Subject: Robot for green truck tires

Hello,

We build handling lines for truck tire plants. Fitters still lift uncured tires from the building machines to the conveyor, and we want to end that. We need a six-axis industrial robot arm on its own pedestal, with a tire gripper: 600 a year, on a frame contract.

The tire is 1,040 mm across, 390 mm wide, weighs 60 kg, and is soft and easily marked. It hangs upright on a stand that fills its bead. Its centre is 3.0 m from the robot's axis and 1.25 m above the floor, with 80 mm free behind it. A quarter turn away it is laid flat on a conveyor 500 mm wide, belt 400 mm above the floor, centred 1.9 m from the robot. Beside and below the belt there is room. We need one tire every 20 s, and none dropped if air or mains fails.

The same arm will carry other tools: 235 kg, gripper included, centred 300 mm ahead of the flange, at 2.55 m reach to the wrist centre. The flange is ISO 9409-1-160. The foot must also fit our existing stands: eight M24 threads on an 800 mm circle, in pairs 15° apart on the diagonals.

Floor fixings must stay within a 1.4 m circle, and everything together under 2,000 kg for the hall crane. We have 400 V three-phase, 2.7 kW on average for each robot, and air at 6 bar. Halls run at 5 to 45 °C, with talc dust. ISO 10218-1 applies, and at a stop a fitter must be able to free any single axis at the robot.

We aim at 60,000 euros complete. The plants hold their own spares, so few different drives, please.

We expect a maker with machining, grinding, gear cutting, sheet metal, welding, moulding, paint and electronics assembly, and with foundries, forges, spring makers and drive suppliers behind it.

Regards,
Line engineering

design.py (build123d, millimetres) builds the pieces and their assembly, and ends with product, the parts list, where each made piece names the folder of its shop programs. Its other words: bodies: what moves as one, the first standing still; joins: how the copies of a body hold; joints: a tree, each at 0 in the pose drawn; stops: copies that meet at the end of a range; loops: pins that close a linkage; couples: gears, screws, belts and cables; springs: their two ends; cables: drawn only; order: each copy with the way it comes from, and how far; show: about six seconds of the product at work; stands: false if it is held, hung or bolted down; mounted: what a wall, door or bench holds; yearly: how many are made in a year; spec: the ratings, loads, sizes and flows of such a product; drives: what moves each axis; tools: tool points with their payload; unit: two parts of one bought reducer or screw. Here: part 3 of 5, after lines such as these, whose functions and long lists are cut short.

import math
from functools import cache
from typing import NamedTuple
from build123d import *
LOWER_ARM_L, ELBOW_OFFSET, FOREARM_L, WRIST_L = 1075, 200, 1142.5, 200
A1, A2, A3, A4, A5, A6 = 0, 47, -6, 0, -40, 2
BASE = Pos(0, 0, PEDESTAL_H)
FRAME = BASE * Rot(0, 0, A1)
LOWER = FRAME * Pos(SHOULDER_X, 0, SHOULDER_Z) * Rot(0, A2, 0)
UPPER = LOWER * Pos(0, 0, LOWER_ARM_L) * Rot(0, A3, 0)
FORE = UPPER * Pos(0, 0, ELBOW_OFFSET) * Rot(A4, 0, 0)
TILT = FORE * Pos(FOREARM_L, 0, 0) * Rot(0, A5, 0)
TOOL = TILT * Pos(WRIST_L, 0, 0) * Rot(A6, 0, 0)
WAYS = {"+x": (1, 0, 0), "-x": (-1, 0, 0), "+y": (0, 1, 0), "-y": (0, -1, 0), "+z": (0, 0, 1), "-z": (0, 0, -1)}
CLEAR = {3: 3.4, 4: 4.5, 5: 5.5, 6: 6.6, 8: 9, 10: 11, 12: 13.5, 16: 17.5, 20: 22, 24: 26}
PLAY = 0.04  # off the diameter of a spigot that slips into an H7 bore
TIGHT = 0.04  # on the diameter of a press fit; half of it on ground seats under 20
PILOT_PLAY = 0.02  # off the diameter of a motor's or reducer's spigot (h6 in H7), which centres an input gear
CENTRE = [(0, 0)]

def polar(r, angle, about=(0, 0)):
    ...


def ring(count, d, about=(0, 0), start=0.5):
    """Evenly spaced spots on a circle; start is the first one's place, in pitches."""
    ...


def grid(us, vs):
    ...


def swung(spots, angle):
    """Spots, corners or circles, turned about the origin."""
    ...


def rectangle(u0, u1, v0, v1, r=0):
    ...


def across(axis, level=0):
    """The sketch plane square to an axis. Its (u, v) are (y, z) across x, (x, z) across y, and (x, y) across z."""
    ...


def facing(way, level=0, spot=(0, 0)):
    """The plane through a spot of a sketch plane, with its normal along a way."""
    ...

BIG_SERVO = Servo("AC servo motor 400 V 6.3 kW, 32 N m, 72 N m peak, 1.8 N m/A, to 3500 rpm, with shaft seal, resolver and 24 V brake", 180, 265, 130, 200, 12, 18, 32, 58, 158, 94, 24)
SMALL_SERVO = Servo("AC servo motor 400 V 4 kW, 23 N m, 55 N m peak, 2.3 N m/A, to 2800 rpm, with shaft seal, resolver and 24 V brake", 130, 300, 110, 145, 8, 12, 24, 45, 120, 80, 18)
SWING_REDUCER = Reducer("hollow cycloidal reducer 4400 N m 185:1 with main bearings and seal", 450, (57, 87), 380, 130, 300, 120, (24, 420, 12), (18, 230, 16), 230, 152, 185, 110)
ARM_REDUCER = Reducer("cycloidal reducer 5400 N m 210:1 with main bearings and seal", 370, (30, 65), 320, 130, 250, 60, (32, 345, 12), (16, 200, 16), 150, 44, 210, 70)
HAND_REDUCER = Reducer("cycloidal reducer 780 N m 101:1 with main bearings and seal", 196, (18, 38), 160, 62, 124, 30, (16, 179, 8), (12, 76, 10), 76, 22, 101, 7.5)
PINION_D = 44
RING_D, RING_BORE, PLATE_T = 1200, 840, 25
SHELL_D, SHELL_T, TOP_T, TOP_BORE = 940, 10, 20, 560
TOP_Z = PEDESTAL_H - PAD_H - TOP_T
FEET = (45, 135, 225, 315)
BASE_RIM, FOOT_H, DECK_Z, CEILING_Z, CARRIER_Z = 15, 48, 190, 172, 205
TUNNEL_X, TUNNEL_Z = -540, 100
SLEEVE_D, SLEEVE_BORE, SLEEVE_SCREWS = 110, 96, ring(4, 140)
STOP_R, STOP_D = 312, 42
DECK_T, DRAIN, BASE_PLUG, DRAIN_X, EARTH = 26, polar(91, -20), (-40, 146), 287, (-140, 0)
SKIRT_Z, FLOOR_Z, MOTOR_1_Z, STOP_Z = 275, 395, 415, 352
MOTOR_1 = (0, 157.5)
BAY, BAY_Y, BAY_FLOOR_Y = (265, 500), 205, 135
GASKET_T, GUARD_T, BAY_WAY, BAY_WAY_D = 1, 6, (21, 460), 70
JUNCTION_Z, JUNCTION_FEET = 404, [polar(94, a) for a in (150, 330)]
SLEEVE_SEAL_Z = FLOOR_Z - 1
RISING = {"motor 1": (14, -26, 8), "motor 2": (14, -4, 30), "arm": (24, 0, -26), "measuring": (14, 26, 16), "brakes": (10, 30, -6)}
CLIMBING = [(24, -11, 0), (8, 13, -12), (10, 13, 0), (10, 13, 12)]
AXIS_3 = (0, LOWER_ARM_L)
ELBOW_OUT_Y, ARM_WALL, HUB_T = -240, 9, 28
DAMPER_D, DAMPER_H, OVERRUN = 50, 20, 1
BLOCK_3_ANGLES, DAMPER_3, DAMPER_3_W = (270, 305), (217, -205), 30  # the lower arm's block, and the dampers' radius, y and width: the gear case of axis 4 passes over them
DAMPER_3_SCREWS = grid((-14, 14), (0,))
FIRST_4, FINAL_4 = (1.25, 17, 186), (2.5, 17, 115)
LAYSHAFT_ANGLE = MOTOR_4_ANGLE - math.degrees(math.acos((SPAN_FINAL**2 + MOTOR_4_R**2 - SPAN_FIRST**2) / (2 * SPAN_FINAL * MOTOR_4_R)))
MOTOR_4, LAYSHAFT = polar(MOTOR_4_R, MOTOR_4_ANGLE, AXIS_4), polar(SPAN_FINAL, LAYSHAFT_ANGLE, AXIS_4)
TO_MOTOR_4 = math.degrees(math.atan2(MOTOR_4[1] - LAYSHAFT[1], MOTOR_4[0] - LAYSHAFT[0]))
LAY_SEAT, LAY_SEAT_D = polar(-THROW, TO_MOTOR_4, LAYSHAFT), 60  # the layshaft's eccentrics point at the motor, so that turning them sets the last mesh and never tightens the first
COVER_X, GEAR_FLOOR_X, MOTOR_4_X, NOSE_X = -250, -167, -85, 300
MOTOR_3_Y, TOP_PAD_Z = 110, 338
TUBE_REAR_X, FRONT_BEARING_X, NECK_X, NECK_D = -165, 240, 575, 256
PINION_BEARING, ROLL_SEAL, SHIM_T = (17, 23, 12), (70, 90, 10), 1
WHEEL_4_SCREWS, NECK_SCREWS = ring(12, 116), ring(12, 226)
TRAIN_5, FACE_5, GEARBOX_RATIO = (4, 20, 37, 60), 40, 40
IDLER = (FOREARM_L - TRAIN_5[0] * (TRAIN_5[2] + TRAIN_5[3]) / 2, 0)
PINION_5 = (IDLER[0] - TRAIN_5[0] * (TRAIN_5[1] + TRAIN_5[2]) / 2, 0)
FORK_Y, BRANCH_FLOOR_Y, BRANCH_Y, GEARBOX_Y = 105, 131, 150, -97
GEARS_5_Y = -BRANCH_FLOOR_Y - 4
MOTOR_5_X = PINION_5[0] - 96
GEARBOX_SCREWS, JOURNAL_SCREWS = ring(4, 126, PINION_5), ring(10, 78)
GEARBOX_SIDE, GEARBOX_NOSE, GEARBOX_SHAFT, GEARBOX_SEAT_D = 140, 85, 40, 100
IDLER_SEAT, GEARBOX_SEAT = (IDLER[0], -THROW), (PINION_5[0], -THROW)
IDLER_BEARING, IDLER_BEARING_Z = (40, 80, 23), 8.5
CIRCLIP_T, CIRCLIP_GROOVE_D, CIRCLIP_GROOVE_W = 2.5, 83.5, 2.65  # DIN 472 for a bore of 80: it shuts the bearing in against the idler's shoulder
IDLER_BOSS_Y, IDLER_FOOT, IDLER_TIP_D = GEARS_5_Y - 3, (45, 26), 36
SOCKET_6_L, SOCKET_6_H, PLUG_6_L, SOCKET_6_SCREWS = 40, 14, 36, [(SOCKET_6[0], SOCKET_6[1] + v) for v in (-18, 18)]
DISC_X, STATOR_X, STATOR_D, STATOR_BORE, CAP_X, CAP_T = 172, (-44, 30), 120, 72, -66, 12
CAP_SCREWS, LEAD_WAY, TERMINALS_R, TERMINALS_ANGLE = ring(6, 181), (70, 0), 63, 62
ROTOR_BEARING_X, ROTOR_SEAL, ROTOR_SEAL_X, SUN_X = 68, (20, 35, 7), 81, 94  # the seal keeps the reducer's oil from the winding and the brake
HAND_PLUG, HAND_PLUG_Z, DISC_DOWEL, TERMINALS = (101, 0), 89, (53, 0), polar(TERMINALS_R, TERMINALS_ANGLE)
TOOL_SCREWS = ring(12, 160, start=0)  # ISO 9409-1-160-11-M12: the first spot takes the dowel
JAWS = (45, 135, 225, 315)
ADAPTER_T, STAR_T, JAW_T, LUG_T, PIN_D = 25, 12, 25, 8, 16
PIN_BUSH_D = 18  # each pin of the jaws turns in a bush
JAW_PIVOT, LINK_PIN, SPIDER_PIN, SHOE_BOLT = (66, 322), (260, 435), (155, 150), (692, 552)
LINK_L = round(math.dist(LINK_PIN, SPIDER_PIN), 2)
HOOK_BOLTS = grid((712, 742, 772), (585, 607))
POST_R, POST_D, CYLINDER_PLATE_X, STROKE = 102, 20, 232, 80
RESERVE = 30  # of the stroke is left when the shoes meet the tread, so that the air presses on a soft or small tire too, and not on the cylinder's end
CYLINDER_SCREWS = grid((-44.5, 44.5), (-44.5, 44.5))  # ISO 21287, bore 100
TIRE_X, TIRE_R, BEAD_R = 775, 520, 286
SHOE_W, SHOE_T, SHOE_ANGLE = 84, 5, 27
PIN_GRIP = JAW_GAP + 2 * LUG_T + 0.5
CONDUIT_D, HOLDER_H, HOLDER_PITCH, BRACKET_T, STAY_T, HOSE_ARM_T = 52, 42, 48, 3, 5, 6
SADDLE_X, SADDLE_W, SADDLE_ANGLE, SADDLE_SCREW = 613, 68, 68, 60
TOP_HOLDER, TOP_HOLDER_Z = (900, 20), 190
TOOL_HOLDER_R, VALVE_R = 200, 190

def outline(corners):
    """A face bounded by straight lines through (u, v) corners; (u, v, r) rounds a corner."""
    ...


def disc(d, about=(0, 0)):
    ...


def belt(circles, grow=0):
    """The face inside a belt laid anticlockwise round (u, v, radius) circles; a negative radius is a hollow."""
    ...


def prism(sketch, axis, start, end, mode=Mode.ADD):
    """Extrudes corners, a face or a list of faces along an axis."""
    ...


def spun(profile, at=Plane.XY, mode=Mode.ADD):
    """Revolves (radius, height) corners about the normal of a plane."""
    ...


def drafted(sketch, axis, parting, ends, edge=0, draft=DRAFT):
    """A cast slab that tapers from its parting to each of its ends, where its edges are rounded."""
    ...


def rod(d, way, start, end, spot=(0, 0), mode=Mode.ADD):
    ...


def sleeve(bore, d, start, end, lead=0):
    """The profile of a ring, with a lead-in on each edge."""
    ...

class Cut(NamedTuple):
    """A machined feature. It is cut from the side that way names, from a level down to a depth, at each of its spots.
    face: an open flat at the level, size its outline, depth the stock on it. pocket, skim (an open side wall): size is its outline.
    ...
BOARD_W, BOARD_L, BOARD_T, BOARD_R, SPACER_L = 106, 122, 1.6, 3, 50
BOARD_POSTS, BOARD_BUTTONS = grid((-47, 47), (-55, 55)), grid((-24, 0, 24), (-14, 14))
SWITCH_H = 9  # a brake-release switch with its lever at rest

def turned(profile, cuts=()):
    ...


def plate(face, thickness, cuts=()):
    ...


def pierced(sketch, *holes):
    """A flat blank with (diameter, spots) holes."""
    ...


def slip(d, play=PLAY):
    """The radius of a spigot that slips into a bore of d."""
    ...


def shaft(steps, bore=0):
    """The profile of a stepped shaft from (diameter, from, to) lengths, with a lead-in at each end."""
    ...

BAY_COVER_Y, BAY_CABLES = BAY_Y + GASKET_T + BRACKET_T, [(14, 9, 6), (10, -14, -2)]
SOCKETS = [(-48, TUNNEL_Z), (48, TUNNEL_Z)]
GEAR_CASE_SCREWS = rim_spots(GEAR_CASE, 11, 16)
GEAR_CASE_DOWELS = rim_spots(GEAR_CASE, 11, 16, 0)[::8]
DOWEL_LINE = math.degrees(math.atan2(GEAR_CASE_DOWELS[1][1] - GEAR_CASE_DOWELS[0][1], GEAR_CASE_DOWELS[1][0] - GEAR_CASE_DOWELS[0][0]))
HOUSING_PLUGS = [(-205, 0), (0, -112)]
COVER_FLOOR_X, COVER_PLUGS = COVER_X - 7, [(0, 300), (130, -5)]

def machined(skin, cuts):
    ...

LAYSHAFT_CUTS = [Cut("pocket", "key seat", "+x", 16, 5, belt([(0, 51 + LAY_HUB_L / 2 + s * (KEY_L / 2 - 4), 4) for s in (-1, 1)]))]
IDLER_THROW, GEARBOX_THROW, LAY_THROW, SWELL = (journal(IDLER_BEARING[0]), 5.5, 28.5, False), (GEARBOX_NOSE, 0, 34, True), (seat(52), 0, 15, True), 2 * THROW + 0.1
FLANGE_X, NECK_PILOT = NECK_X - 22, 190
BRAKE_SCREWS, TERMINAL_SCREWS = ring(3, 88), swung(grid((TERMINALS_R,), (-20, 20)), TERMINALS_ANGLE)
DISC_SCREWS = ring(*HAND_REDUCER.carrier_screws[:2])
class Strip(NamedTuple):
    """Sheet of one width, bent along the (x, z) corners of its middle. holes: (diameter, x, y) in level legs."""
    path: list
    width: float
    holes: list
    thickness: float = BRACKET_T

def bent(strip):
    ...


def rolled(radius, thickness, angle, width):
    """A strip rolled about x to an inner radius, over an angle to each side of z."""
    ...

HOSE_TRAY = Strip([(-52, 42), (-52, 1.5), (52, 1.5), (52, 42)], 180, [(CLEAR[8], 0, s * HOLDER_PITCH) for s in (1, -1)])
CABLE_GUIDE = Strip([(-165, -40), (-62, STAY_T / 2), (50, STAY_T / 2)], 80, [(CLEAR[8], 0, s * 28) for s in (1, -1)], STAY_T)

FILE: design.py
HOSE_ARM = Strip([*grid((SADDLE_X - 28, 730), (NECK_D / 2 + BRACKET_T + HOSE_ARM_T / 2,)), *grid((826, 964), (TOP_HOLDER_Z - HOSE_ARM_T / 2,))], 110,
                 [*((CLEAR[8], TOP_HOLDER[0] + s * HOLDER_PITCH, 0) for s in (1, -1)), *((CLEAR[8], *spot) for spot in grid((600, 662), (-42, 42)))], HOSE_ARM_T)


def make_hose_tray():
    return bent(HOSE_TRAY)


def make_cable_guide():
    return bent(CABLE_GUIDE)


def make_hose_arm():
    return bent(HOSE_ARM)


def make_saddle():
    with BuildPart() as part:
        add(rolled(NECK_D / 2, BRACKET_T, SADDLE_ANGLE, SADDLE_W))
        with Locations(*(Rot(s * SADDLE_SCREW, 0, 0) * Pos(0, 0, NECK_D / 2) for s in (1, -1))):
            Cylinder(CLEAR[8] / 2, 20, mode=Mode.SUBTRACT)
    return part.part


def side_plate_blank():
    return pierced([(-125, -15, 10), (62, -15, 14), (62, 15, 14), (0, 15, 10), (-50, 85, 10), (-125, 40, 20)], (CLEAR[8], grid((-HOLDER_PITCH, HOLDER_PITCH), (0,))))


def make_side_plate():
    return plate(side_plate_blank(), STAY_T)


# ---- Gripper. Plates square to the tool axis lie on z = 0; those of a jaw are drawn in (x, r).
GRIPPER_SCREWS = TOOL_SCREWS[1::2]
ADAPTER = shaft([(100 - PLAY, -7, 0), (184, 0, ADAPTER_T)], 56)
ADAPTER_CUTS = [Cut("drill", "screws", "-z", 0, ADAPTER_T + 2, CLEAR[12], GRIPPER_SCREWS), Cut("ream", "dowel", "-z", 0, ADAPTER_T + 2, 12, TOOL_SCREWS[:1], lead=0.5)]
POSTS = [polar(POST_R, a) for a in JAWS]
TOOL_HOLDER_SCREWS = [polar(TOOL_HOLDER_R + s * HOLDER_PITCH, 315) for s in (1, -1)]
VALVE_SCREWS = [polar(VALVE_R + s * 25, 45) for s in (1, -1)]
STAR_CUTS = [Cut("ream", "dowel", "-z", 0, STAR_T + 2, 12, TOOL_SCREWS[:1], lead=0.5), Cut("tap", "holder screws", "-z", 0, STAR_T + 3, 8, TOOL_HOLDER_SCREWS), Cut("tap", "valve screws", "-z", 0, STAR_T + 2, 5, VALVE_SCREWS)]
RIB_ENDS, RIB_H = ((108, 86), (288, 30)), 30
POST = shaft([(POST_D - 0.08, 0, CYLINDER_PLATE_X - ADAPTER_T - STAR_T)])
POST_CUTS = [Cut("tap", "screw", "-z", 0, 22, 10), Cut("tap", "screw", "+z", POST[-1][1], 22, 10)]
SENSOR_TILT, SENSOR_KNEE_R, SENSOR_LEG = 35, 108, 26  # the sensor looks outward between two jaws, at the tire's sidewall
SENSOR_BRACKET = Strip([polar(-32, SENSOR_TILT), (0, 0), (SENSOR_LEG + 18, 0)], 36, [(18.5, SENSOR_LEG, 0)])
SPIDER_CUTS = [Cut("ream", "bushes", "+z", JAW_T, JAW_T + 2, 23, ring(4, 2 * POST_R, start=0)), Cut("drill", "rod screw", "+z", JAW_T, JAW_T + 2, CLEAR[12]),
               *(Cut("ream", "pin bushes", way, JAW_T / 2, JAW_T + 2, PIN_BUSH_D, grid((-SPIDER_PIN[1], SPIDER_PIN[1]), (JAW_T / 2,)), lead=0.5) for way in ("+x", "+y"))]
JAW_CUTS = [Cut("ream", "pin bushes", "+z", JAW_T, JAW_T + 2, PIN_BUSH_D, [JAW_PIVOT, LINK_PIN], lead=0.5), Cut("drill", "hook bolts", "+z", JAW_T, JAW_T + 2, CLEAR[8], HOOK_BOLTS), Cut("drill", "shoe bolt", "+z", JAW_T, JAW_T + 2, CLEAR[12], [SHOE_BOLT])]
LINK_CUTS = [Cut("ream", "pins", "+z", LUG_T, LUG_T + 2, PIN_D, [(0, 0), (LINK_L, 0)], lead=0.5)]


def make_adapter():
    return turned(ADAPTER, ADAPTER_CUTS)


def star_blank():
    points = [corner for a in JAWS for corner in swung([(352, -32, 8), (352, 32, 8), (300, 36, 60), (100, 100, 30)], a)]
    return pierced(points, (56, CENTRE), (CLEAR[12], GRIPPER_SCREWS), (CLEAR[10], POSTS))


def make_star_plate():
    return plate(star_blank(), STAR_T, STAR_CUTS)


def rib_blank():
    length = round(math.dist(*RIB_ENDS))
    return outline([(0, 0), (length, 0), (length, RIB_H, 4), (0, RIB_H, 4)])


def make_star_rib():
    return plate(rib_blank(), LUG_T)


def pivot_lug_blank():
    x, r = JAW_PIVOT
    return pierced([(ADAPTER_T + STAR_T, r - 24), (x + 22, r - 22, 20), (x + 22, r + 22, 20), (ADAPTER_T + STAR_T, r + 24)], (PIN_D + 0.3, [JAW_PIVOT]))


def make_pivot_lug():
    return plate(pivot_lug_blank(), LUG_T)


def jaw_blank():
    return outline([(58, 291, 21), (540, 572, 30), (664, 572, 10), (672, 534, 16), (712, 534, 16), (720, 572, 10), (790, 572, 3), (790, 620, 3), (526, 620, 30), (35, 331, 21)])


def make_jaw_arm():
    return plate(jaw_blank(), JAW_T, JAW_CUTS)


def link_blank():
    return belt([(0, 0, 17), (LINK_L, 0, 17)])


def make_link():
    return plate(link_blank(), LUG_T, LINK_CUTS)


def spider_blank():
    half = [(SPIDER_PIN[1] + 15, JAW_T / 2, 2), (128, JAW_T / 2, 6), (116, 23, 10), (23, 23, 20)]
    return pierced([corner for a in range(0, 360, 90) for corner in swung([*((u, -v, r) for u, v, r in half[2::-1]), *half], a)])


def make_spider():
    return plate(spider_blank(), JAW_T, SPIDER_CUTS)


def cylinder_plate_blank():
    return pierced(belt([(*spot, 30) for spot in POSTS]), (30, CENTRE), (CLEAR[10], POSTS + CYLINDER_SCREWS))


def make_cylinder_plate():
    return plate(cylinder_plate_blank(), STAR_T)


def make_sensor_bracket():
    return bent(SENSOR_BRACKET)


def make_shoe():
    return rolled(TIRE_R, SHOE_T, SHOE_ANGLE / 2, SHOE_W)


def shoe_lug_blank():
    x, r = SHOE_BOLT
    foot = round(math.sqrt((TIRE_R + SHOE_T) ** 2 - (JAW_T / 2) ** 2), 2)
    return pierced([(x - 34, foot), (x + 34, foot), (x + 12, r + 16, 14), (x - 12, r + 16, 14)], (CLEAR[12], [SHOE_BOLT]))


def make_shoe_lug():
    return plate(shoe_lug_blank(), LUG_T)


@cache
def hook_skin():
    with BuildPart() as skin:
        add([drafted([(794, 572, 5), (952, 584, 112), (984, 470, 5), (1012, 478, 5), (978, 622, 134), (794, 610, 5)], "z", 14, [-22, 27], 2),
             drafted([(696, 573, 8), (830, 577, 5), (830, 611, 5), (786, 619, 20), (696, 619, 8)], "z", 14, [JAW_T / 2 - 3, 26])], clean=False)
    return skin.part


HOOK_CUTS = [Cut("pocket", "gate end", "-z", JAW_T / 2 - 4, 18, rectangle(684, 698, 564, 628, 6)), Cut("pocket", "lap face", "-z", JAW_T / 2 - 4, 4, rectangle(686, 792, 560, 632, 7)), Cut("drill", "bolts", "-z", JAW_T / 2, 16, CLEAR[8], HOOK_BOLTS), Cut("sink", "nut seats", "+z", 28, 3.5, 18, HOOK_BOLTS)]


def make_hook():
    return machined(hook_skin(), HOOK_CUTS)


def make_post():
    return turned(POST, POST_CUTS)


# ---- Standard parts
def hexagon(across_flats):
    return ring(6, across_flats / math.cos(math.radians(30)), start=0)


def make_screw(size, length):
    """ISO 4762"""
    head, key = {4: (7, 3), 5: (8.5, 4), 6: (10, 5), 8: (13, 6), 10: (16, 8), 12: (18, 10), 16: (24, 14), 24: (36, 19)}[size]
    with BuildPart() as part:
        spun([(0, -length), (size / 2 - 0.6, -length), (size / 2, 0.6 - length), (size / 2, 0), (head / 2, 0), (head / 2, 0.9 * size), (0.44 * head, size), (0, size)])
        prism(hexagon(key), "z", 0.45 * size, size, Mode.SUBTRACT)
    return part.part


def make_nut(size):
    """ISO 7040, with a nylon insert"""
    flats, high = {8: (13, 6.8), 12: (18, 10.8), 24: (36, 21.5)}[size]
    with BuildPart() as part:
        prism(pierced(hexagon(flats), (size, CENTRE)), "z", 0, high)
        spun([(size / 2, high), (0.47 * flats, high), (0.4 * flats, high + 0.3 * size), (size / 2, high + 0.3 * size)])
    return part.part


def make_sensor_nut():
    return plate(pierced(hexagon(24), (18, CENTRE)), 4)


def make_ring(bore, d, width):
    return turned(sleeve(bore, d, 0, width, 0.3))


def make_race(bore, d, width, inner):
    """One ring of a rolling bearing."""
    split = round(bore + 0.32 * (d - bore), 1)
    return make_ring(bore, split, width) if inner else make_ring(split + 0.1, d, width)


def make_circlip():
    """DIN 472 80 x 2.5, as it sits in its groove"""
    r = CIRCLIP_GROOVE_D / 2
    with BuildPart() as part:
        prism(pierced(disc(2 * r), (2 * r - 10, [(2, 0)])), "z", 0, CIRCLIP_T)
        prism([outline([polar(reach, s * a) for reach, a in ((r - 8.5, 12), (r - 1, 12), (r - 1, 24), (r - 8.5, 24))][::s]) for s in (1, -1)], "z", 0, CIRCLIP_T)
        prism([(0, 0), polar(2 * r, -12), polar(2 * r, 12)], "z", 0, CIRCLIP_T, Mode.SUBTRACT)
        prism([disc(3, polar(r - 5, a)) for a in (-18, 18)], "z", 0, CIRCLIP_T, Mode.SUBTRACT)
    return part.part


def make_dowel(d, length):
    return turned(shaft([(d, 0, length)]))


def make_diamond_pin(d, length, head):
    """Its head bears on two lands, along y: it clocks a joint that a spigot or a round dowel centres"""
    with BuildPart() as part:
        spun(shaft([(d + TIGHT / 2, 0, length - head), (d - PLAY, length - head, length)]))
        prism([outline([(s * u * d, v * d) for u, v in ((0.1, -0.5), (0.6, -0.5), (0.6, 0.5), (0.1, 0.5), (0.4, 0))]) for s in (1, -1)], "z", length - head, length, Mode.SUBTRACT)
    return part.part


def make_o_ring(bore, cord):
    with BuildPart() as part:
        Torus((bore + cord) / 2, cord / 2)
    return part.part


def make_key():
    """DIN 6885 A 8 x 7 x 28"""
    with BuildPart() as part:
        prism(LAYSHAFT_CUTS[0].size, "x", 11, 18)
    return part.part


def make_anchor():
    with BuildPart() as part:
        spun([(0, -PLATE_T), (12, -PLATE_T), (12, 0), (22, 0), (22, 4), (12, 4), (12, 44), (10, 46), (0, 46)])
        prism(hexagon(36), "z", 4, 25)
    return part.part


def make_oil_plug(size, length, head):
    with BuildPart() as part:
        spun(shaft([(size, -length, 0), (1.5 * size, 0, head)]))
        prism(hexagon(size / 2), "z", -2, head, Mode.SUBTRACT)
    return part.part


def make_grease_nipple():
    """DIN 71412 A, M8"""
    with BuildPart() as part:
        spun([(0, -5.5), (4, -5.5), (4, 3), (2.4, 5), (2.4, 6), (3.25, 7.5), (2, 9.5), (0, 9.5)])
        prism(hexagon(9), "z", 0, 3)
    return part.part


def make_damper():
    return turned([(0, -16), (5, -16), (5, 0), (DAMPER_D / 2, 0), (DAMPER_D / 2, DAMPER_H, 3), (0, DAMPER_H)])


def make_elbow_damper():
    with BuildPart() as part:
        prism(pierced(rectangle(-DAMPER_D / 2, DAMPER_D / 2, -DAMPER_3_W / 2, DAMPER_3_W / 2, 3), (CLEAR[6], DAMPER_3_SCREWS)), "z", 0, DAMPER_H)
        prism([disc(12, spot) for spot in DAMPER_3_SCREWS], "z", BRACKET_T, DAMPER_H, Mode.SUBTRACT)
    return part.part


def make_clevis_pin():
    return turned(shaft([(24, -4, 0), (PIN_D - 0.06, 0, PIN_GRIP), (12, PIN_GRIP, PIN_GRIP + 1.35), (PIN_D - 0.06, PIN_GRIP + 1.35, PIN_GRIP + 5)]))


def make_e_clip():
    with BuildPart() as part:
        spun(sleeve(12, 23, 0, 1.3))
        prism(rectangle(0, 15, -5.1, 5.1), "z", 0, 1.3, Mode.SUBTRACT)
    return part.part


def make_spacer(size, flats, length):
    with BuildPart() as part:
        prism(hexagon(flats), "z", 0, length)
        rod(size, "z", -7.5, 0)
        rod(size, "z", length - 12, length, mode=Mode.SUBTRACT)
    return part.part


# ---- Servo motors
PILOT_L, CAP_L = 8, 76


def servo_section(motor):
    half, room = motor.side / 2, 0.75 * motor.screw + 1.5
    with BuildSketch() as section:
        Rectangle(motor.side, motor.side)
        with PolarLocations(motor.circle / 2 + (half - room) * math.sqrt(2), 4, 45, rotate=False):
            RectangleRounded(motor.side, motor.side, room, mode=Mode.SUBTRACT)
    return section.face()


def make_servo_housing(motor):
    half, pilot, race, bore, back = motor.side / 2, slip(motor.pilot, PILOT_PLAY), motor.shaft + 2, motor.stator / 2, motor.length - CAP_L
    with BuildPart() as part:
        prism(pierced(rectangle(-half, half, -half, half, 22), (CLEAR[motor.screw], ring(4, motor.circle))), "z", 0, motor.flange)
        prism(servo_section(motor), "z", motor.flange, back)
        spun([(0, -PILOT_L), (pilot - 0.5, -PILOT_L), (pilot, 0.5 - PILOT_L), (pilot, -6.2), (motor.pilot / 2 - 2.5, -6.2), (motor.pilot / 2 - 2.5, -2.2), (pilot, -2.2), (pilot, 0), (0, 0)])
        spun([(0, -PILOT_L), (race - 6, -PILOT_L), (race - 6, 2), (race, 2), (race, 18), (bore - 3, 18), (bore - 3, 40), (bore, 40), (bore, back - 20), (race, back - 20), (race, back - 4), (race - 6, back - 4), (race - 6, back), (0, back)], mode=Mode.SUBTRACT)
    return part.part


def servo_socket(motor):
    """Where the plug screws in: at the side of the big motors, at the end of the small ones."""
    return facing("-x", -motor.side / 2, (0, motor.length - 28)) if motor is BIG_SERVO else facing("+z", motor.length, (-36, 0))


def make_servo_cap(motor):
    with BuildPart() as part:
        prism(servo_section(motor), "z", motor.length - CAP_L, motor.length)
        chamfer(part.faces().sort_by(Axis.Z)[-1].edges(), 1)
        rod(motor.side - 22, "z", motor.length - CAP_L, motor.length - 9, mode=Mode.SUBTRACT)
        extrude(servo_socket(motor) * disc(20), -14, mode=Mode.SUBTRACT)
    return part.part

def make_stator(d, inside, start, end):
    """The lamination stack with its end windings."""
    r, bore = d / 2, inside / 2
    return turned([(bore, start), (bore + 2, start), (bore + 2, start - 16, 5), (r - 7, start - 16, 5), (r - 7, start), (r, start), (r, end), (r - 7, end), (r - 7, end + 16, 5), (bore + 2, end + 16, 5), (bore + 2, end), (bore, end)])


def make_servo_stator(motor):
    return make_stator(motor.stator, motor.bore, 40, motor.length - CAP_L - 40)


def make_servo_rotor(motor):
    back, journal = motor.length - CAP_L, motor.shaft + 3 - PLAY
    return turned(shaft([(motor.shaft + TIGHT, -motor.reach, -7), (journal, -7, 18), (journal + 7, 18, 40), (motor.bore - 1.5, 40, back - 40), (journal + 7, back - 40, back - 20), (journal, back - 20, back + 34), (15, back + 34, back + 58)]))


def make_servo_bearing(motor):
    return make_ring(motor.shaft + 3, 2 * motor.shaft + 4, 16)


def make_servo_brake(motor):
    return make_ring(motor.shaft + 4, motor.side - 40, 34)


def make_servo_resolver(motor):
    return turned([(motor.shaft / 2 + 3, 0), (26, 0), (26, 22), (8, 22), (8, 2), (motor.shaft / 2 + 3, 2)])


def make_plug():
    """A keyed round plug, M20 at its foot."""
    return turned([(0, -9), (10, -9), (10, 0), (14, 0), (14, 18), (12, 19), (12, 30), (9, 36), (0, 36)])


# ---- Cycloidal reducers
def stations(unit):
    """Heights of the lower main bearing, the two discs and the upper main bearing; then the bearings' outer radius."""
    return *(round(f * unit.length) for f in (0.22, 0.38, 0.58, 0.78, 0.94)), round(0.56 * unit.carrier)


def crank_d(unit):
    return round(0.13 * unit.carrier)


def make_reducer_case(unit):
    low, first, _, last, high, race = stations(unit)
    r, (front, back), (count, circle, size) = slip(unit.body, PILOT_PLAY), unit.seat, unit.case_screws
    lip, groove = unit.carrier / 2 + 0.05, unit.body / 2 - 2.5
    profile = [(lip, 8), (r - 2, 8), (r, 10), (r, front), (unit.flange / 2, front), (unit.flange / 2, back), (r, back), (r, back + 8), (groove, back + 8), (groove, back + 12), (r, back + 12), (r, back + 19), (r - 1, back + 20),
               (r - 7, back + 20), (r - 7, unit.length), (race, unit.length), (race, last), (race - 4, last), (race - 4, first), (race, first), (race, low - 4), (lip, low - 4)]
    return turned(profile, [Cut("drill", "screws", "+z", back, back - front, CLEAR[size], ring(count, circle))])


def make_reducer_carrier(unit):
    low, first, _, last, high, _ = stations(unit)
    r, (count, circle, size) = slip(unit.carrier), unit.carrier_screws
    with BuildPart() as part:
        spun([(unit.bore / 2, 0), (r - 1, 0), (r, 1), (r, low - 3), (r + 3, low - 3), (r + 3, low), (r, low), (r, first), (unit.bore / 2, first)])
        prism([disc(crank_d(unit) + 8, spot) for spot in ring(3, unit.cranks)], "z", first, last)
        spun([(unit.bore / 2, last), (r, last), (r, high), (r + 3, high), (r + 3, unit.length), (unit.bore / 2, unit.length)])
        prism([disc(crank_d(unit), spot) for spot in ring(3, unit.cranks, start=0)], "z", first - 4, unit.length, Mode.SUBTRACT)
        prism([disc(size, spot) for spot in ring(count, circle)], "z", 0, 1.9 * size, Mode.SUBTRACT)
        if unit is HAND_REDUCER:
            rod(6, "z", 0, 8, DISC_DOWEL, Mode.SUBTRACT)
        else:
            rod(10, "z", 0, 16, (circle / 2, 0), Mode.SUBTRACT)
    return part.part


def make_reducer_disc(unit):
    _, first, middle, _, _, race = stations(unit)
    return plate(pierced(disc(2 * race - 11, (1, 0)), (unit.bore, CENTRE), (crank_d(unit) + 12, ring(3, unit.cranks)), (crank_d(unit), ring(3, unit.cranks, start=0))), middle - first - 0.5)


def make_reducer_crank(unit):
    return turned(shaft([(crank_d(unit), stations(unit)[1] - 4, unit.length + 3), (unit.cranks - unit.sun - 1, unit.length + 3, unit.length + 13)]))


def make_reducer_bearing(unit):
    low, first, *_, race = stations(unit)
    return make_ring(unit.carrier, 2 * race, first - low)


def make_centre_gear():
    top = SWING_REDUCER.length
    return turned(shaft([(SWING_REDUCER.sun, top, top + 18), (2 * MOTOR_1[1] - PINION_D - 1, top + 18, top + 34)], SWING_REDUCER.bore))


def make_input_gear(reach):
    """It is pressed on a big motor's shaft, and ends so far from the flange."""
    r = BIG_SERVO.shaft / 2
    return turned([(0, -reach), (PINION_D / 2 - 1, -reach), (PINION_D / 2, 1 - reach), (PINION_D / 2, -7), (r, -7), (r, -BIG_SERVO.reach - 1), (0, -BIG_SERVO.reach - 1)])


# ---- Right-angle gearbox of axis 5, where it lies in the forearm
def make_gearbox_case():
    x, half, r, nose = PINION_5[0], SMALL_SERVO.side / 2, GEARBOX_SIDE / 2, GEARBOX_Y - GEARBOX_THROW[2]
    with BuildPart() as part:
        prism(rectangle(x - r, x + r, -r, r, 14), "y", GEARBOX_Y + 8, 56)
        spun(shaft([(GEARBOX_NOSE - PILOT_PLAY, nose, GEARBOX_Y), (GEARBOX_SIDE + 4, GEARBOX_Y, GEARBOX_Y + 10)]), facing("+y", 0, PINION_5))
        prism(rectangle(-half, half, -half, half, 22), "x", MOTOR_5_X, MOTOR_5_X + 22)
        rod(104, "x", MOTOR_5_X + 22, x - 50)
        spun([(0, 0), (SMALL_SERVO.pilot / 2 + 1, 0), (SMALL_SERVO.pilot / 2, 1), (SMALL_SERVO.pilot / 2, 10), (20, 10), (20, 24), (27.5, 24), (27.5, 64), (0, 64)], facing("+x", MOTOR_5_X), Mode.SUBTRACT)
        spun([(0, nose), (25, nose), (25, -68), (55, -68), (55, -28), (20, -28), (20, 40), (0, 40)], facing("+y", 0, PINION_5), Mode.SUBTRACT)
        prism([disc(10, spot) for spot in GEARBOX_SCREWS], "y", GEARBOX_Y, GEARBOX_Y + 24, Mode.SUBTRACT)
        prism([disc(8, spot) for spot in ring(4, SMALL_SERVO.circle)], "x", MOTOR_5_X, MOTOR_5_X + 20, Mode.SUBTRACT)
    return part.part


def make_gearbox_input():
    return turned([(12, 7), (19.97, 7), (19.97, 24.05), (27, 24.05), (27, 63.95), (0, 63.95), (0, 47), (12, 47)])


def make_gearbox_output():
    with BuildPart() as part:
        spun(shaft([(39.94, -39, 28.05), (109, 28.05, 67.95), (49.94, 67.95, -GEARS_5_Y), (GEARBOX_SHAFT + TIGHT, -GEARS_5_Y, FACE_5 - GEARS_5_Y)]))
        prism(rectangle(15, 23, -6, 6), "z", 2 - GEARS_5_Y, FACE_5 - 2 - GEARS_5_Y)
    return part.part


# ---- Motor 6, electrics and air
def make_hand_brake():
    """The magnet body, with the resolver's stator on its back."""
    return turned([(40, 0), (50, 0), (50, 30), (26, 30), (26, 52), (15, 52), (15, 10), (40, 10)], [Cut("drill", "screws", "+z", 30, 31, CLEAR[5], BRAKE_SCREWS)])


def make_hand_motor_socket():
    """Its foot lies on z = 0, and the plug screws in along x."""
    with BuildPart() as part:
        prism(pierced(rectangle(-12, 12, -24, 24, 5), (CLEAR[5], grid((0,), (-18, 18)))), "z", 0, 3)
        rod(24, "x", -SOCKET_6_L / 2, SOCKET_6_L / 2, (0, SOCKET_6_H))
        rod(17, "x", -SOCKET_6_L / 2, 8 - SOCKET_6_L / 2, (0, SOCKET_6_H), Mode.SUBTRACT)
    return part.part


def make_hand_motor_plug():
    return turned([(0, -8), (8.5, -8), (8.5, 0), (10, 0), (10, PLUG_6_L - 8), (7, PLUG_6_L), (0, PLUG_6_L)])


def make_terminal_block():
    with BuildPart() as part:
        prism(pierced(rectangle(-6, 6, -25, 25, 3), (CLEAR[4], grid((0,), (-20, 20)))), "z", 0, 3)
        prism(rectangle(-8, 8, -15, 15, 1), "z", 0, 16)
    return part.part


def make_board():
    return plate(pierced(rectangle(-BOARD_W / 2, BOARD_W / 2, -BOARD_L / 2, BOARD_L / 2, BOARD_R), (4.3, BOARD_POSTS)), BOARD_T)


def make_battery():
    with BuildPart() as part:
        prism(pierced(rectangle(-40, 40, -11, 11, 3), (CLEAR[4], grid((-34, 34), (0,)))), "z", 0, 3)
        prism(rectangle(-28, 28, -11, 11, 5), "z", 3, 34)
    return part.part


def make_button_cap():
    stem = BAY_COVER_Y - BAY_FLOOR_Y - SPACER_L - BOARD_T - SWITCH_H
    return turned([(0, -stem), (3, -stem), (3.6, -6), (5.1, -BRACKET_T - 0.3), (4.5, -BRACKET_T - 0.3), (4.5, 0), (7, 0), (7, 4, 3), (0, 4)])


def make_socket():
    with BuildPart() as part:
        spun([(0, -30), (22, -30), (22, -12), (25, -12), (25, 0), (32, 0), (32, 5), (26, 5), (26, 28), (22, 28), (22, 8), (0, 8)])
        prism(rectangle(18, 23, -2, 2), "z", 8, 26)
    return part.part


def make_holder(screw=8):
    """Its foot lies on z = 0 and the conduit runs along y."""
    with BuildPart() as part:
        prism(pierced(rectangle(-HOLDER_PITCH - 11, HOLDER_PITCH + 11, -15, 15, 12), (CLEAR[screw], grid((-HOLDER_PITCH, HOLDER_PITCH), (0,)))), "z", 0, 10)
        spun([(CONDUIT_D / 2 + 1, -22, 2), (39, -22, 9), (39, 22, 9), (CONDUIT_D / 2 + 1, 22, 2)], facing("+y", 0, (0, HOLDER_H)))
    return part.part


def make_harness_clamp():
    with BuildPart() as part:
        add(make_holder(6))
        prism(pierced(disc(CONDUIT_D + 4, (0, HOLDER_H)), *((d, [(x, HOLDER_H - y)]) for d, x, y in CLIMBING)), "y", -18, 18)
    return part.part


def make_grommet(hole, cables):
    return plate(pierced(disc(hole + 1), *((d, [(u, v)]) for d, u, v in cables)), 18)


def make_harness_junction():
    with BuildPart() as part:
        rod(SLEEVE_D, "z", JUNCTION_Z, JUNCTION_Z + 16)
        prism(belt([(*spot, 10) for spot in JUNCTION_FEET]), "z", JUNCTION_Z, JUNCTION_Z + 8)
        prism([disc(18, spot) for spot in JUNCTION_FEET], "z", FLOOR_Z - 1, JUNCTION_Z)
        prism([*(disc(CLEAR[6], spot) for spot in JUNCTION_FEET), *(disc(d, spot) for d, *spot in RISING.values())], "z", FLOOR_Z - 1, JUNCTION_Z + 16, Mode.SUBTRACT)
    return part.part


def make_bay_gasket():
    with BuildPart() as part:
        prism(rectangle(-127, 127, -101, 101, 21), "z", 0, GASKET_T)
        prism(rectangle(-122, 122, -96, 96, 16), "z", 0, GASKET_T, Mode.SUBTRACT)
    return part.part


def make_hose_fitting():
    with BuildPart() as part:
        spun(shaft([(10, -12, 0), (13, 0, 20)], 6))
        prism(pierced(hexagon(14), (6, CENTRE)), "z", 0, 12)
    return part.part


def make_earth_lug():
    return plate(pierced(belt([(0, 0, 6), (0, 18, 3)]), (6.4, CENTRE)), 1)


def make_floor_plug():
    return plate(outline(rectangle(-28, 28, -30, 30, 6)), 24)


def make_splitter():
    with BuildPart() as part:
        prism(pierced(rectangle(-38, 38, -14, 14, 6), (CLEAR[8], grid((-28, 28), (0,)))), "z", 0, 5)
        prism(rectangle(-19, 19, 0, 36, 9), "y", -44, 44)
    return part.part


def make_cylinder_body():
    with BuildPart() as part:
        prism(rectangle(-57, 57, -57, 57, 10), "z", 0, 67 + STROKE)
        spun([(0, 0), (10, 0), (10, 22), (50, 22), (50, 46 + STROKE), (0, 46 + STROKE)], mode=Mode.SUBTRACT)
        prism([disc(10, spot) for spot in CYLINDER_SCREWS], "z", 0, 20, Mode.SUBTRACT)
    return part.part


def make_cylinder_rod():
    out = CYLINDER_PLATE_X + STAR_T - SPIDER_PIN[0] - JAW_T / 2
    return turned([(0, 22 - out), (6, 22 - out), (6, -out), (9.97, -out), (9.97, 22 + RESERVE), (49.95, 22 + RESERVE), (49.95, 46 + RESERVE), (0, 46 + RESERVE)])


def make_valve():
    with BuildPart() as part:
        prism(pierced(rectangle(-40, 40, -16, 16, 3), (CLEAR[5], grid((-25, 25), (0,)))), "z", 0, 26)
        prism(rectangle(40, 76, -11, 11, 3), "z", 2, 32)
    return part.part


def make_sensor():
    with BuildPart() as part:
        rod(18, "z", -6, 60)
        prism(hexagon(24), "z", BRACKET_T, BRACKET_T + 4)
    return part.part


def make_tire():
    outside = [(BEAD_R, 184, 6), (335, 196, 90), (425, 192, 160), (492, 156, 120), (TIRE_R, 112, 30)]
    inside = [(TIRE_R - 18, 106, 30), (480, 146, 110), (422, 180, 150), (338, 182, 80), (BEAD_R, 160, 6)]
    seams = [(TIRE_R + 2, 24), (TIRE_R + 2, 92), (503, 142), (460, 175.5), (366, 196.5), (308, 191.5)]  # where the tread and the plies end
    with BuildPart() as part:
        spun([*outside, *((r, -w, f) for r, w, f in outside[::-1] + inside[::-1]), *inside])
        revolve([Plane.XZ * disc(9, (r, s * w)) for r, w in seams for s in (1, -1)], Axis.Z, mode=Mode.SUBTRACT)
    return part.part


# ---- Where each copy stands, in the order of assembly
PLACES, BODIES, JOINS, ORDER = {}, {"base": []}, [], []


def on(link, way, level=0, spot=(0, 0), turn=0):
    return link * facing(way, level, spot).location * Rot(0, 0, turn)


def point(link, *xyz):
    return [round(v, 3) for v in (link * Pos(*xyz)).position]


def heading(link, way):
    return [round(v, 6) for v in ((link * Pos(*WAYS.get(way, way))).position - link.position).normalized()]


def fit(piece, body, *places):
    """Gives a piece its places on a body, and returns the names of these copies."""
    before = PLACES.setdefault(piece, [])
    names = [f"{piece}-{len(before) + k + 1}" for k in range(len(places))]
    before += places
    BODIES.setdefault(body, []).extend(names)
    return names


def put(names, link=None, way="+z", travel=80, **joined):
    """A step of assembly. press, weld, glue or snap names the copy that the first of them is joined to."""
    JOINS.extend([names[0], other, kind] for kind, other in joined.items())
    return {"put": names, **({"from": heading(link, way), "travel": travel} if link else {})}


def mount(piece, body, place, way="+z", travel=80, **joined):
    return put(fit(piece, body, place), place, way, travel, **joined)


def group(name, *steps):
    ORDER.append({"group": name, "steps": list(steps)})
    return ["@" + name]


def screws(size, length, body, link, way, level, spots=CENTRE, kind="Screw"):
    """The arm's screws are painted with it; the bolts of gripper and hose pack are plated."""
    return put(fit(f"{kind} M{size}x{length}", body, *(on(link, way, level, spot) for spot in spots)), link, way, length + 2)


def neck_screw(spot):
    """It is laid against the tube from the side, and then goes forward into the wrist."""
    place, centre, back = (on(FORE, "-x", x, at) for x, at in ((FLANGE_X, spot), (FLANGE_X, (0, 0)), (FLANGE_X - 48, spot)))
    return {"put": fit("Screw M12x45", "forearm", place), "path": [[round(v, 3) for v in move] for move in (back.position - place.position, (place.position - centre.position) * 2)]}


def plugs(body, link, way, level, spots):
    return put(fit("Oil plug", body, *(on(link, way, level, spot) for spot in spots)), link, way, 16)


def bearing(name, place, inner, outer):
    """The two rings of a bearing, each as (body, the copy that it is pressed on or into)."""
    rings = fit(f"{name} inner", inner[0], place) + fit(f"{name} outer", outer[0], place)
    JOINS.extend([race, mate[1], "press"] for race, mate in zip(rings, (inner, outer)))
    return rings


def servo(axis, size, body, place, pinion=None):
    """The steps that fit a motor. pinion: the copy that is pressed on its shaft first, with the cap off, so that the anvil bears on the shaft's rear end."""
    motor = BIG_SERVO if size == "Big" else SMALL_SERVO
    back, name = motor.length - CAP_L, f"{size} motor"
    rotor = fit(f"{name} rotor", f"rotor {axis}", place)
    unit = [*fit(f"{name} housing", body, place), *fit(f"{name} stator", body, place), *rotor, *fit(f"{name} bearing", body, place * Pos(0, 0, 2), place * Pos(0, 0, back - 20)),
            *fit(f"{name} brake", body, place * Pos(0, 0, back)), *fit(f"{name} resolver", body, place * Pos(0, 0, back + 34))]
    cap = fit(f"{name} cap", body, place)
    steps = [put(unit if pinion else unit + cap), mount(f"{name} O-ring", body, place * Pos(0, 0, -4.2), "-z"), *([put(pinion, place, "-z", press=rotor[0]), put(cap, place)] if pinion else []),
             mount("Motor plug", body, place * servo_socket(motor).location, travel=15)]
    return [put(group(f"motor {axis}", *steps), place, "+z", 300), screws(motor.screw, 35 if motor is BIG_SERVO else 30, body, place, "+z", motor.flange, ring(4, motor.circle))]


def reducer(axis, name, unit, case, carrier, more=()):
    """A reducer with its O-ring, as a group. case, carrier: (body, place)."""
    low, first, middle, last, *_ = stations(unit)
    parts = [*fit(f"{name} case", *case), *fit(f"{name} carrier", *carrier), *fit(f"{name} main bearing", case[0], *(case[1] * Pos(0, 0, z) for z in (low, last))),
             *fit(f"{name} disc", carrier[0], carrier[1] * Pos(0, 0, first), carrier[1] * Pos(0, 0, middle) * Rot(0, 0, 120)),
             *fit(f"{name} crank", carrier[0], *(carrier[1] * Pos(*spot) for spot in ring(3, unit.cranks, start=0))), *more]
    return group(f"reducer {axis}", put(parts), mount(f"{name} O-ring", case[0], case[1] * Pos(0, 0, unit.seat[1] + 10), travel=100))


def meshing(phase, teeth, other, toward):
    """How a gear is turned that meshes with one that is turned by phase and sees it at the angle toward."""
    return toward + 180 + (180 + (toward - phase) * teeth) / other


def bolt_ring(pattern, about=(0, 0)):
    return ring(*pattern[:2], about)


# Pedestal: MAG fillet welds
pedestal = group("pedestal", put(fit("Floor ring", "base", Pos())),
                 mount("Pedestal shell", "base", Pos(0, 0, PLATE_T), weld="Floor ring-1"),
                 mount("Pedestal top", "base", Pos(0, 0, TOP_Z), weld="Pedestal shell-1"),
                 *(mount("Pedestal pad", "base", Pos(0, 0, TOP_Z + TOP_T) * Rot(0, 0, a), weld="Pedestal top-1") for a in FEET))

# Axis 1: the reducer's case turns with the frame, its carrier stands on the base
swing = reducer(1, "Swing reducer", SWING_REDUCER, ("frame", on(FRAME, "+z", CARRIER_Z)), ("base", on(BASE, "+z", CARRIER_Z)), fit("Swing reducer centre gear", "base", on(BASE, "+z", CARRIER_Z)))
column = group("column", put(fit("Frame", "frame", FRAME)),
               mount("Stop pin", "frame", on(FRAME, "+z", STOP_Z, (STOP_R, 0)), "-z", 120),
               mount("Sleeve seal", "frame", on(FRAME, "+z", SLEEVE_SEAL_Z - 12), travel=30, press="Frame-1"),
               put(swing, FRAME, "-z", 200),
               screws(12, 55, "frame", FRAME, "-z", CARRIER_Z + SWING_REDUCER.seat[0], bolt_ring(SWING_REDUCER.case_screws)),
               put(group("pinned base", put(fit("Base", "base", BASE)),
                         mount("Diamond pin 10x28", "base", on(BASE, "+z", CARRIER_Z - 14, (SWING_REDUCER.carrier_screws[1] / 2, 0)), press="Base-1")), BASE, "-z", 150),
               screws(16, 60, "base", BASE, "-z", CEILING_Z, bolt_ring(SWING_REDUCER.carrier_screws)),
               put(group("sleeve", put(fit("Cable sleeve", "base", on(BASE, "+z", CEILING_Z))), mount("Sleeve O-ring", "base", on(BASE, "+z", CEILING_Z + 14), travel=230)), BASE, "-z", 420),
               screws(6, 20, "base", BASE, "-z", CEILING_Z - 8, SLEEVE_SCREWS),
               mount("Hose fitting", "base", on(BASE, "-z", CEILING_Z - 2, DRAIN), travel=200),
               {"put": fit("Hose fitting", "base", on(BASE, "-x", DRAIN_X, BASE_PLUG)), "path": [[-30, 0, 0], [0, 0, -200]]},
               mount("Earth lug", "base", on(BASE, "-z", CEILING_Z, EARTH), travel=200), screws(6, 10, "base", BASE, "-z", CEILING_Z - 1, [EARTH], "Bolt"))
connectors = group("connectors", put(fit("Connector plate", "base", BASE * across("x", TUNNEL_X - BRACKET_T).location)),
                   *(step for spot in SOCKETS for step in (mount("Socket", "base", on(BASE, "-x", TUNNEL_X - BRACKET_T, spot)), mount("Socket nut", "base", on(BASE, "+x", TUNNEL_X, spot)))))

# Axis 4: the tube runs in two tapered roller bearings, whose preload a shim under the wheel's hub sets. The wrist's cables enter through the wheel.
# The last mesh is tried with loose masters, and both eccentrics of the layshaft are then pressed in at the angle found
lay_phase = meshing(-A4, FINAL_4[2], FINAL_4[1], -LAYSHAFT_ANGLE)
lay = on(UPPER, "-x", GEAR_FLOOR_X, LAYSHAFT, lay_phase)
front_rings = bearing("Front tube bearing", on(FORE, "+x", FRONT_BEARING_X), ("forearm", "Forearm tube-1"), ("upper arm", "Arm housing-1"))
rear_rings = bearing("Rear tube bearing", on(FORE, "+x", TUBE_REAR_X), ("forearm", "Forearm tube-1"), ("upper arm", "Arm housing-1"))
lay_front = bearing("Layshaft bearing", lay * Pos(0, 0, -15), ("layshaft", "Layshaft-1"), ("upper arm", "Layshaft eccentric-2"))
lay_rear = bearing("Layshaft bearing", lay * Pos(0, 0, GEAR_FLOOR_X - COVER_X), ("layshaft", "Layshaft-1"), ("upper arm", "Layshaft eccentric-1"))
tube = group("tube", put(fit("Forearm tube", "forearm", on(FORE, "+x"))),
             mount("Tube seal", "upper arm", on(FORE, "+x", NOSE_X - 15), "-z", 480, press="Arm housing-1"), put(front_rings[:1], FORE, "-x", 460))
layshaft = group("layshaft", put(fit("Layshaft", "layshaft", lay)), mount("Key", "layshaft", lay, "+x", 20),
                 mount("Lay wheel", "layshaft", lay * Pos(0, 0, 51), press="Layshaft-1"), put(lay_front[:1], lay, "-z"), put(lay_rear[:1], lay))
gear_cover = group("gear cover", put(fit("Gear cover", "upper arm", UPPER)),
                   mount("Layshaft eccentric", "upper arm", on(UPPER, "-x", COVER_X, LAY_SEAT, -TO_MOTOR_4), "-z", press="Gear cover-1"), put(lay_rear[1:], UPPER, "+x"),
                   mount("Pinion bearing", "upper arm", on(UPPER, "+x", COVER_X - PINION_BEARING[2] - 0.5, MOTOR_4), press="Gear cover-1"))
roll_wheel = group("roll wheel", put(fit("Roll wheel", "forearm", on(FORE, "-x", TUBE_REAR_X))), mount("Roll sleeve", "forearm", on(FORE, "-x", TUBE_REAR_X), press="Roll wheel-1"),
                   mount("Tube shim", "forearm", on(FORE, "-x", TUBE_REAR_X), "-z"))
elbow = reducer(3, "Arm reducer", ARM_REDUCER, ("upper arm", on(UPPER, "+y", ELBOW_OUT_Y)), ("lower arm", on(LOWER, "+y", ELBOW_OUT_Y, AXIS_3)))
upper_arm = group("upper arm", put(fit("Arm housing", "upper arm", UPPER)),
                  put(front_rings[1:], UPPER, "+x"), put(rear_rings[1:], UPPER, "-x", 130),
                  mount("Layshaft eccentric", "upper arm", on(UPPER, "-x", GEAR_FLOOR_X + 15, LAY_SEAT, -TO_MOTOR_4), travel=110, press="Arm housing-1"), put(lay_front[1:], UPPER, "-x", 110),
                  put(tube, UPPER, "+x", 480), put(rear_rings[:1], UPPER, "-x", 130),
                  put(roll_wheel, FORE, "-x", 110),
                  screws(10, 40, "forearm", FORE, "-x", TUBE_REAR_X - 20, WHEEL_4_SCREWS),
                  put(layshaft, UPPER, "-x", 110),
                  *(mount(pin, "upper arm", on(UPPER, "-x", COVER_X + 12, spot, -DOWEL_LINE), press="Arm housing-1") for pin, spot in zip(("Diamond pin 8x20", "Dowel 8x20"), GEAR_CASE_DOWELS)),
                  put(gear_cover, UPPER, "-x"), screws(8, 25, "upper arm", UPPER, "-x", COVER_X - 10, GEAR_CASE_SCREWS),
                  mount("Roll seal", "upper arm", on(FORE, "-x", COVER_X - 10), travel=30, press="Gear cover-1"),
                  plugs("upper arm", UPPER, "-x", COVER_X - 16, COVER_PLUGS), plugs("upper arm", UPPER, "-z", -180, HOUSING_PLUGS[1:]),
                  put(elbow, UPPER, "-y", 130),
                  screws(12, 60, "upper arm", UPPER, "-y", ELBOW_OUT_Y + ARM_REDUCER.seat[0], bolt_ring(ARM_REDUCER.case_screws)),
                  *servo(4, "Small", "upper arm", on(UPPER, "+x", MOTOR_4_X, MOTOR_4), fit("Roll pinion", "rotor 4", on(UPPER, "-x", MOTOR_4_X, MOTOR_4, meshing(lay_phase, FIRST_4[2], FIRST_4[1], -TO_MOTOR_4)))),
                  *servo(3, "Big", "upper arm", on(UPPER, "+y", MOTOR_3_Y, turn=180), fit("Elbow input gear", "rotor 3", on(UPPER, "+y", MOTOR_3_Y))))

# Axis 6: the stator is shrunk in against its shoulder, and the end cap shuts it in. The rear bearing is pressed into the cap by its outer ring,
# then onto the shaft by its inner ring, through the cap's bore; rotor and cap go in as one while the body is still warm
along_6 = on(TILT, "+x")
rotor_front = bearing("Rotor bearing", on(TILT, "+x", ROTOR_BEARING_X), ("rotor 6", "Rotor shaft-1"), ("hand", "Tilting body-1"))
rotor_rear = bearing("Rotor bearing", on(TILT, "+x", CAP_X - 10), ("rotor 6", "Rotor shaft-1"), ("hand", "End cap-1"))
end_cap = group("end cap", put(fit("End cap", "hand", along_6)), put(rotor_rear, TILT, "+x"))
rotor_6 = group("rotor 6", put(fit("Rotor shaft", "rotor 6", along_6)), mount("Hand motor rotor", "rotor 6", on(TILT, "+x", STATOR_X[0]), travel=170, press="Rotor shaft-1"),
                put(rotor_front, TILT, "+x"), put(end_cap, TILT, "-x"))
hand_reducer = reducer(6, "Hand reducer", HAND_REDUCER, ("hand", on(TILT, "-x", DISC_X)), ("tool", on(TOOL, "-x", DISC_X - WRIST_L)))
hand = group("hand", put(fit("Tilting body", "hand", TILT)), mount("Hand motor stator", "hand", along_6, "-z", 130, press="Tilting body-1"),
             mount("Rotor seal", "hand", on(TILT, "+x", ROTOR_SEAL_X), "-z", 180, press="Tilting body-1"),
             put(rotor_6, TILT, "-x", 200), mount("Hand input gear", "rotor 6", on(TILT, "+x", SUN_X), press="Rotor shaft-1"),
             mount("Terminal block", "hand", on(TILT, "-x", CAP_X - CAP_T, TERMINALS, -TERMINALS_ANGLE)), screws(4, 8, "hand", TILT, "-x", CAP_X - CAP_T - 3, TERMINAL_SCREWS, "Bolt"),
             mount("Hand brake disc", "rotor 6", on(TILT, "-x", CAP_X - CAP_T - 0.3), press="Rotor shaft-1"),
             mount("Hand brake", "hand", on(TILT, "-x", CAP_X - CAP_T)), screws(5, 40, "hand", TILT, "-x", CAP_X - CAP_T - 30, BRAKE_SCREWS),
             mount("Hand resolver rotor", "rotor 6", on(TILT, "-x", -110), press="Rotor shaft-1"),
             mount("Brake cover", "hand", on(TILT, "-x", CAP_X - CAP_T)), screws(6, 30, "hand", TILT, "-x", CAP_X - CAP_T - 8, CAP_SCREWS),
             put(hand_reducer, TILT, "+x"), screws(8, 35, "hand", TILT, "+x", DISC_X - HAND_REDUCER.seat[0], bolt_ring(HAND_REDUCER.case_screws)),
             *(mount("Hand oil plug", "hand", on(TILT, way, s * HAND_PLUG_Z, HAND_PLUG), travel=16) for way, s in (("-z", -1), ("+z", 1))),
             put(group("pinned tool disc", put(fit("Tool disc", "tool", on(TOOL, "+x", -WRIST_L))),
                       mount("Diamond pin 6x16", "tool", on(TOOL, "-x", DISC_X - WRIST_L + 8, DISC_DOWEL), press="Tool disc-1"),
                       mount("Diamond pin 12x50", "tool", on(TOOL, "+x", -14, TOOL_SCREWS[0]), press="Tool disc-1")), TOOL, "+x"),
             screws(10, 25, "tool", TOOL, "+x", -18, DISC_SCREWS))

# Axis 5: motor, right-angle gearbox, pinion, idler, and the wheel on the right journal. Each journal takes its bearing on the bench, and both go into the warmed housing
idler_phase = meshing(-A5, TRAIN_5[3], TRAIN_5[2], 180)
pinion_phase = meshing(idler_phase, TRAIN_5[2], TRAIN_5[1], 180)
gearbox = fit("Wrist gearbox case", "forearm", FORE) + fit("Wrist gearbox input", "rotor 5", on(FORE, "+x", MOTOR_5_X)) + fit("Wrist gearbox output", "pinion 5", on(FORE, "-y", 0, PINION_5, pinion_phase))
idler = group("idler", put(fit("Idler", "idler", on(FORE, "-y", GEARS_5_Y, IDLER, idler_phase))),
              put(bearing("Idler bearing", on(FORE, "-y", GEARS_5_Y - IDLER_BEARING_Z, IDLER), ("forearm", "Idler pin-1"), ("idler", "Idler-1")), FORE, "+y"),
              mount("Idler circlip", "idler", on(FORE, "+y", GEARS_5_Y - IDLER_BEARING_Z, IDLER), travel=20, snap="Idler-1"),
              mount("Idler pin", "forearm", on(FORE, "-y", IDLER_BOSS_Y, IDLER_SEAT, 90), "-z"))
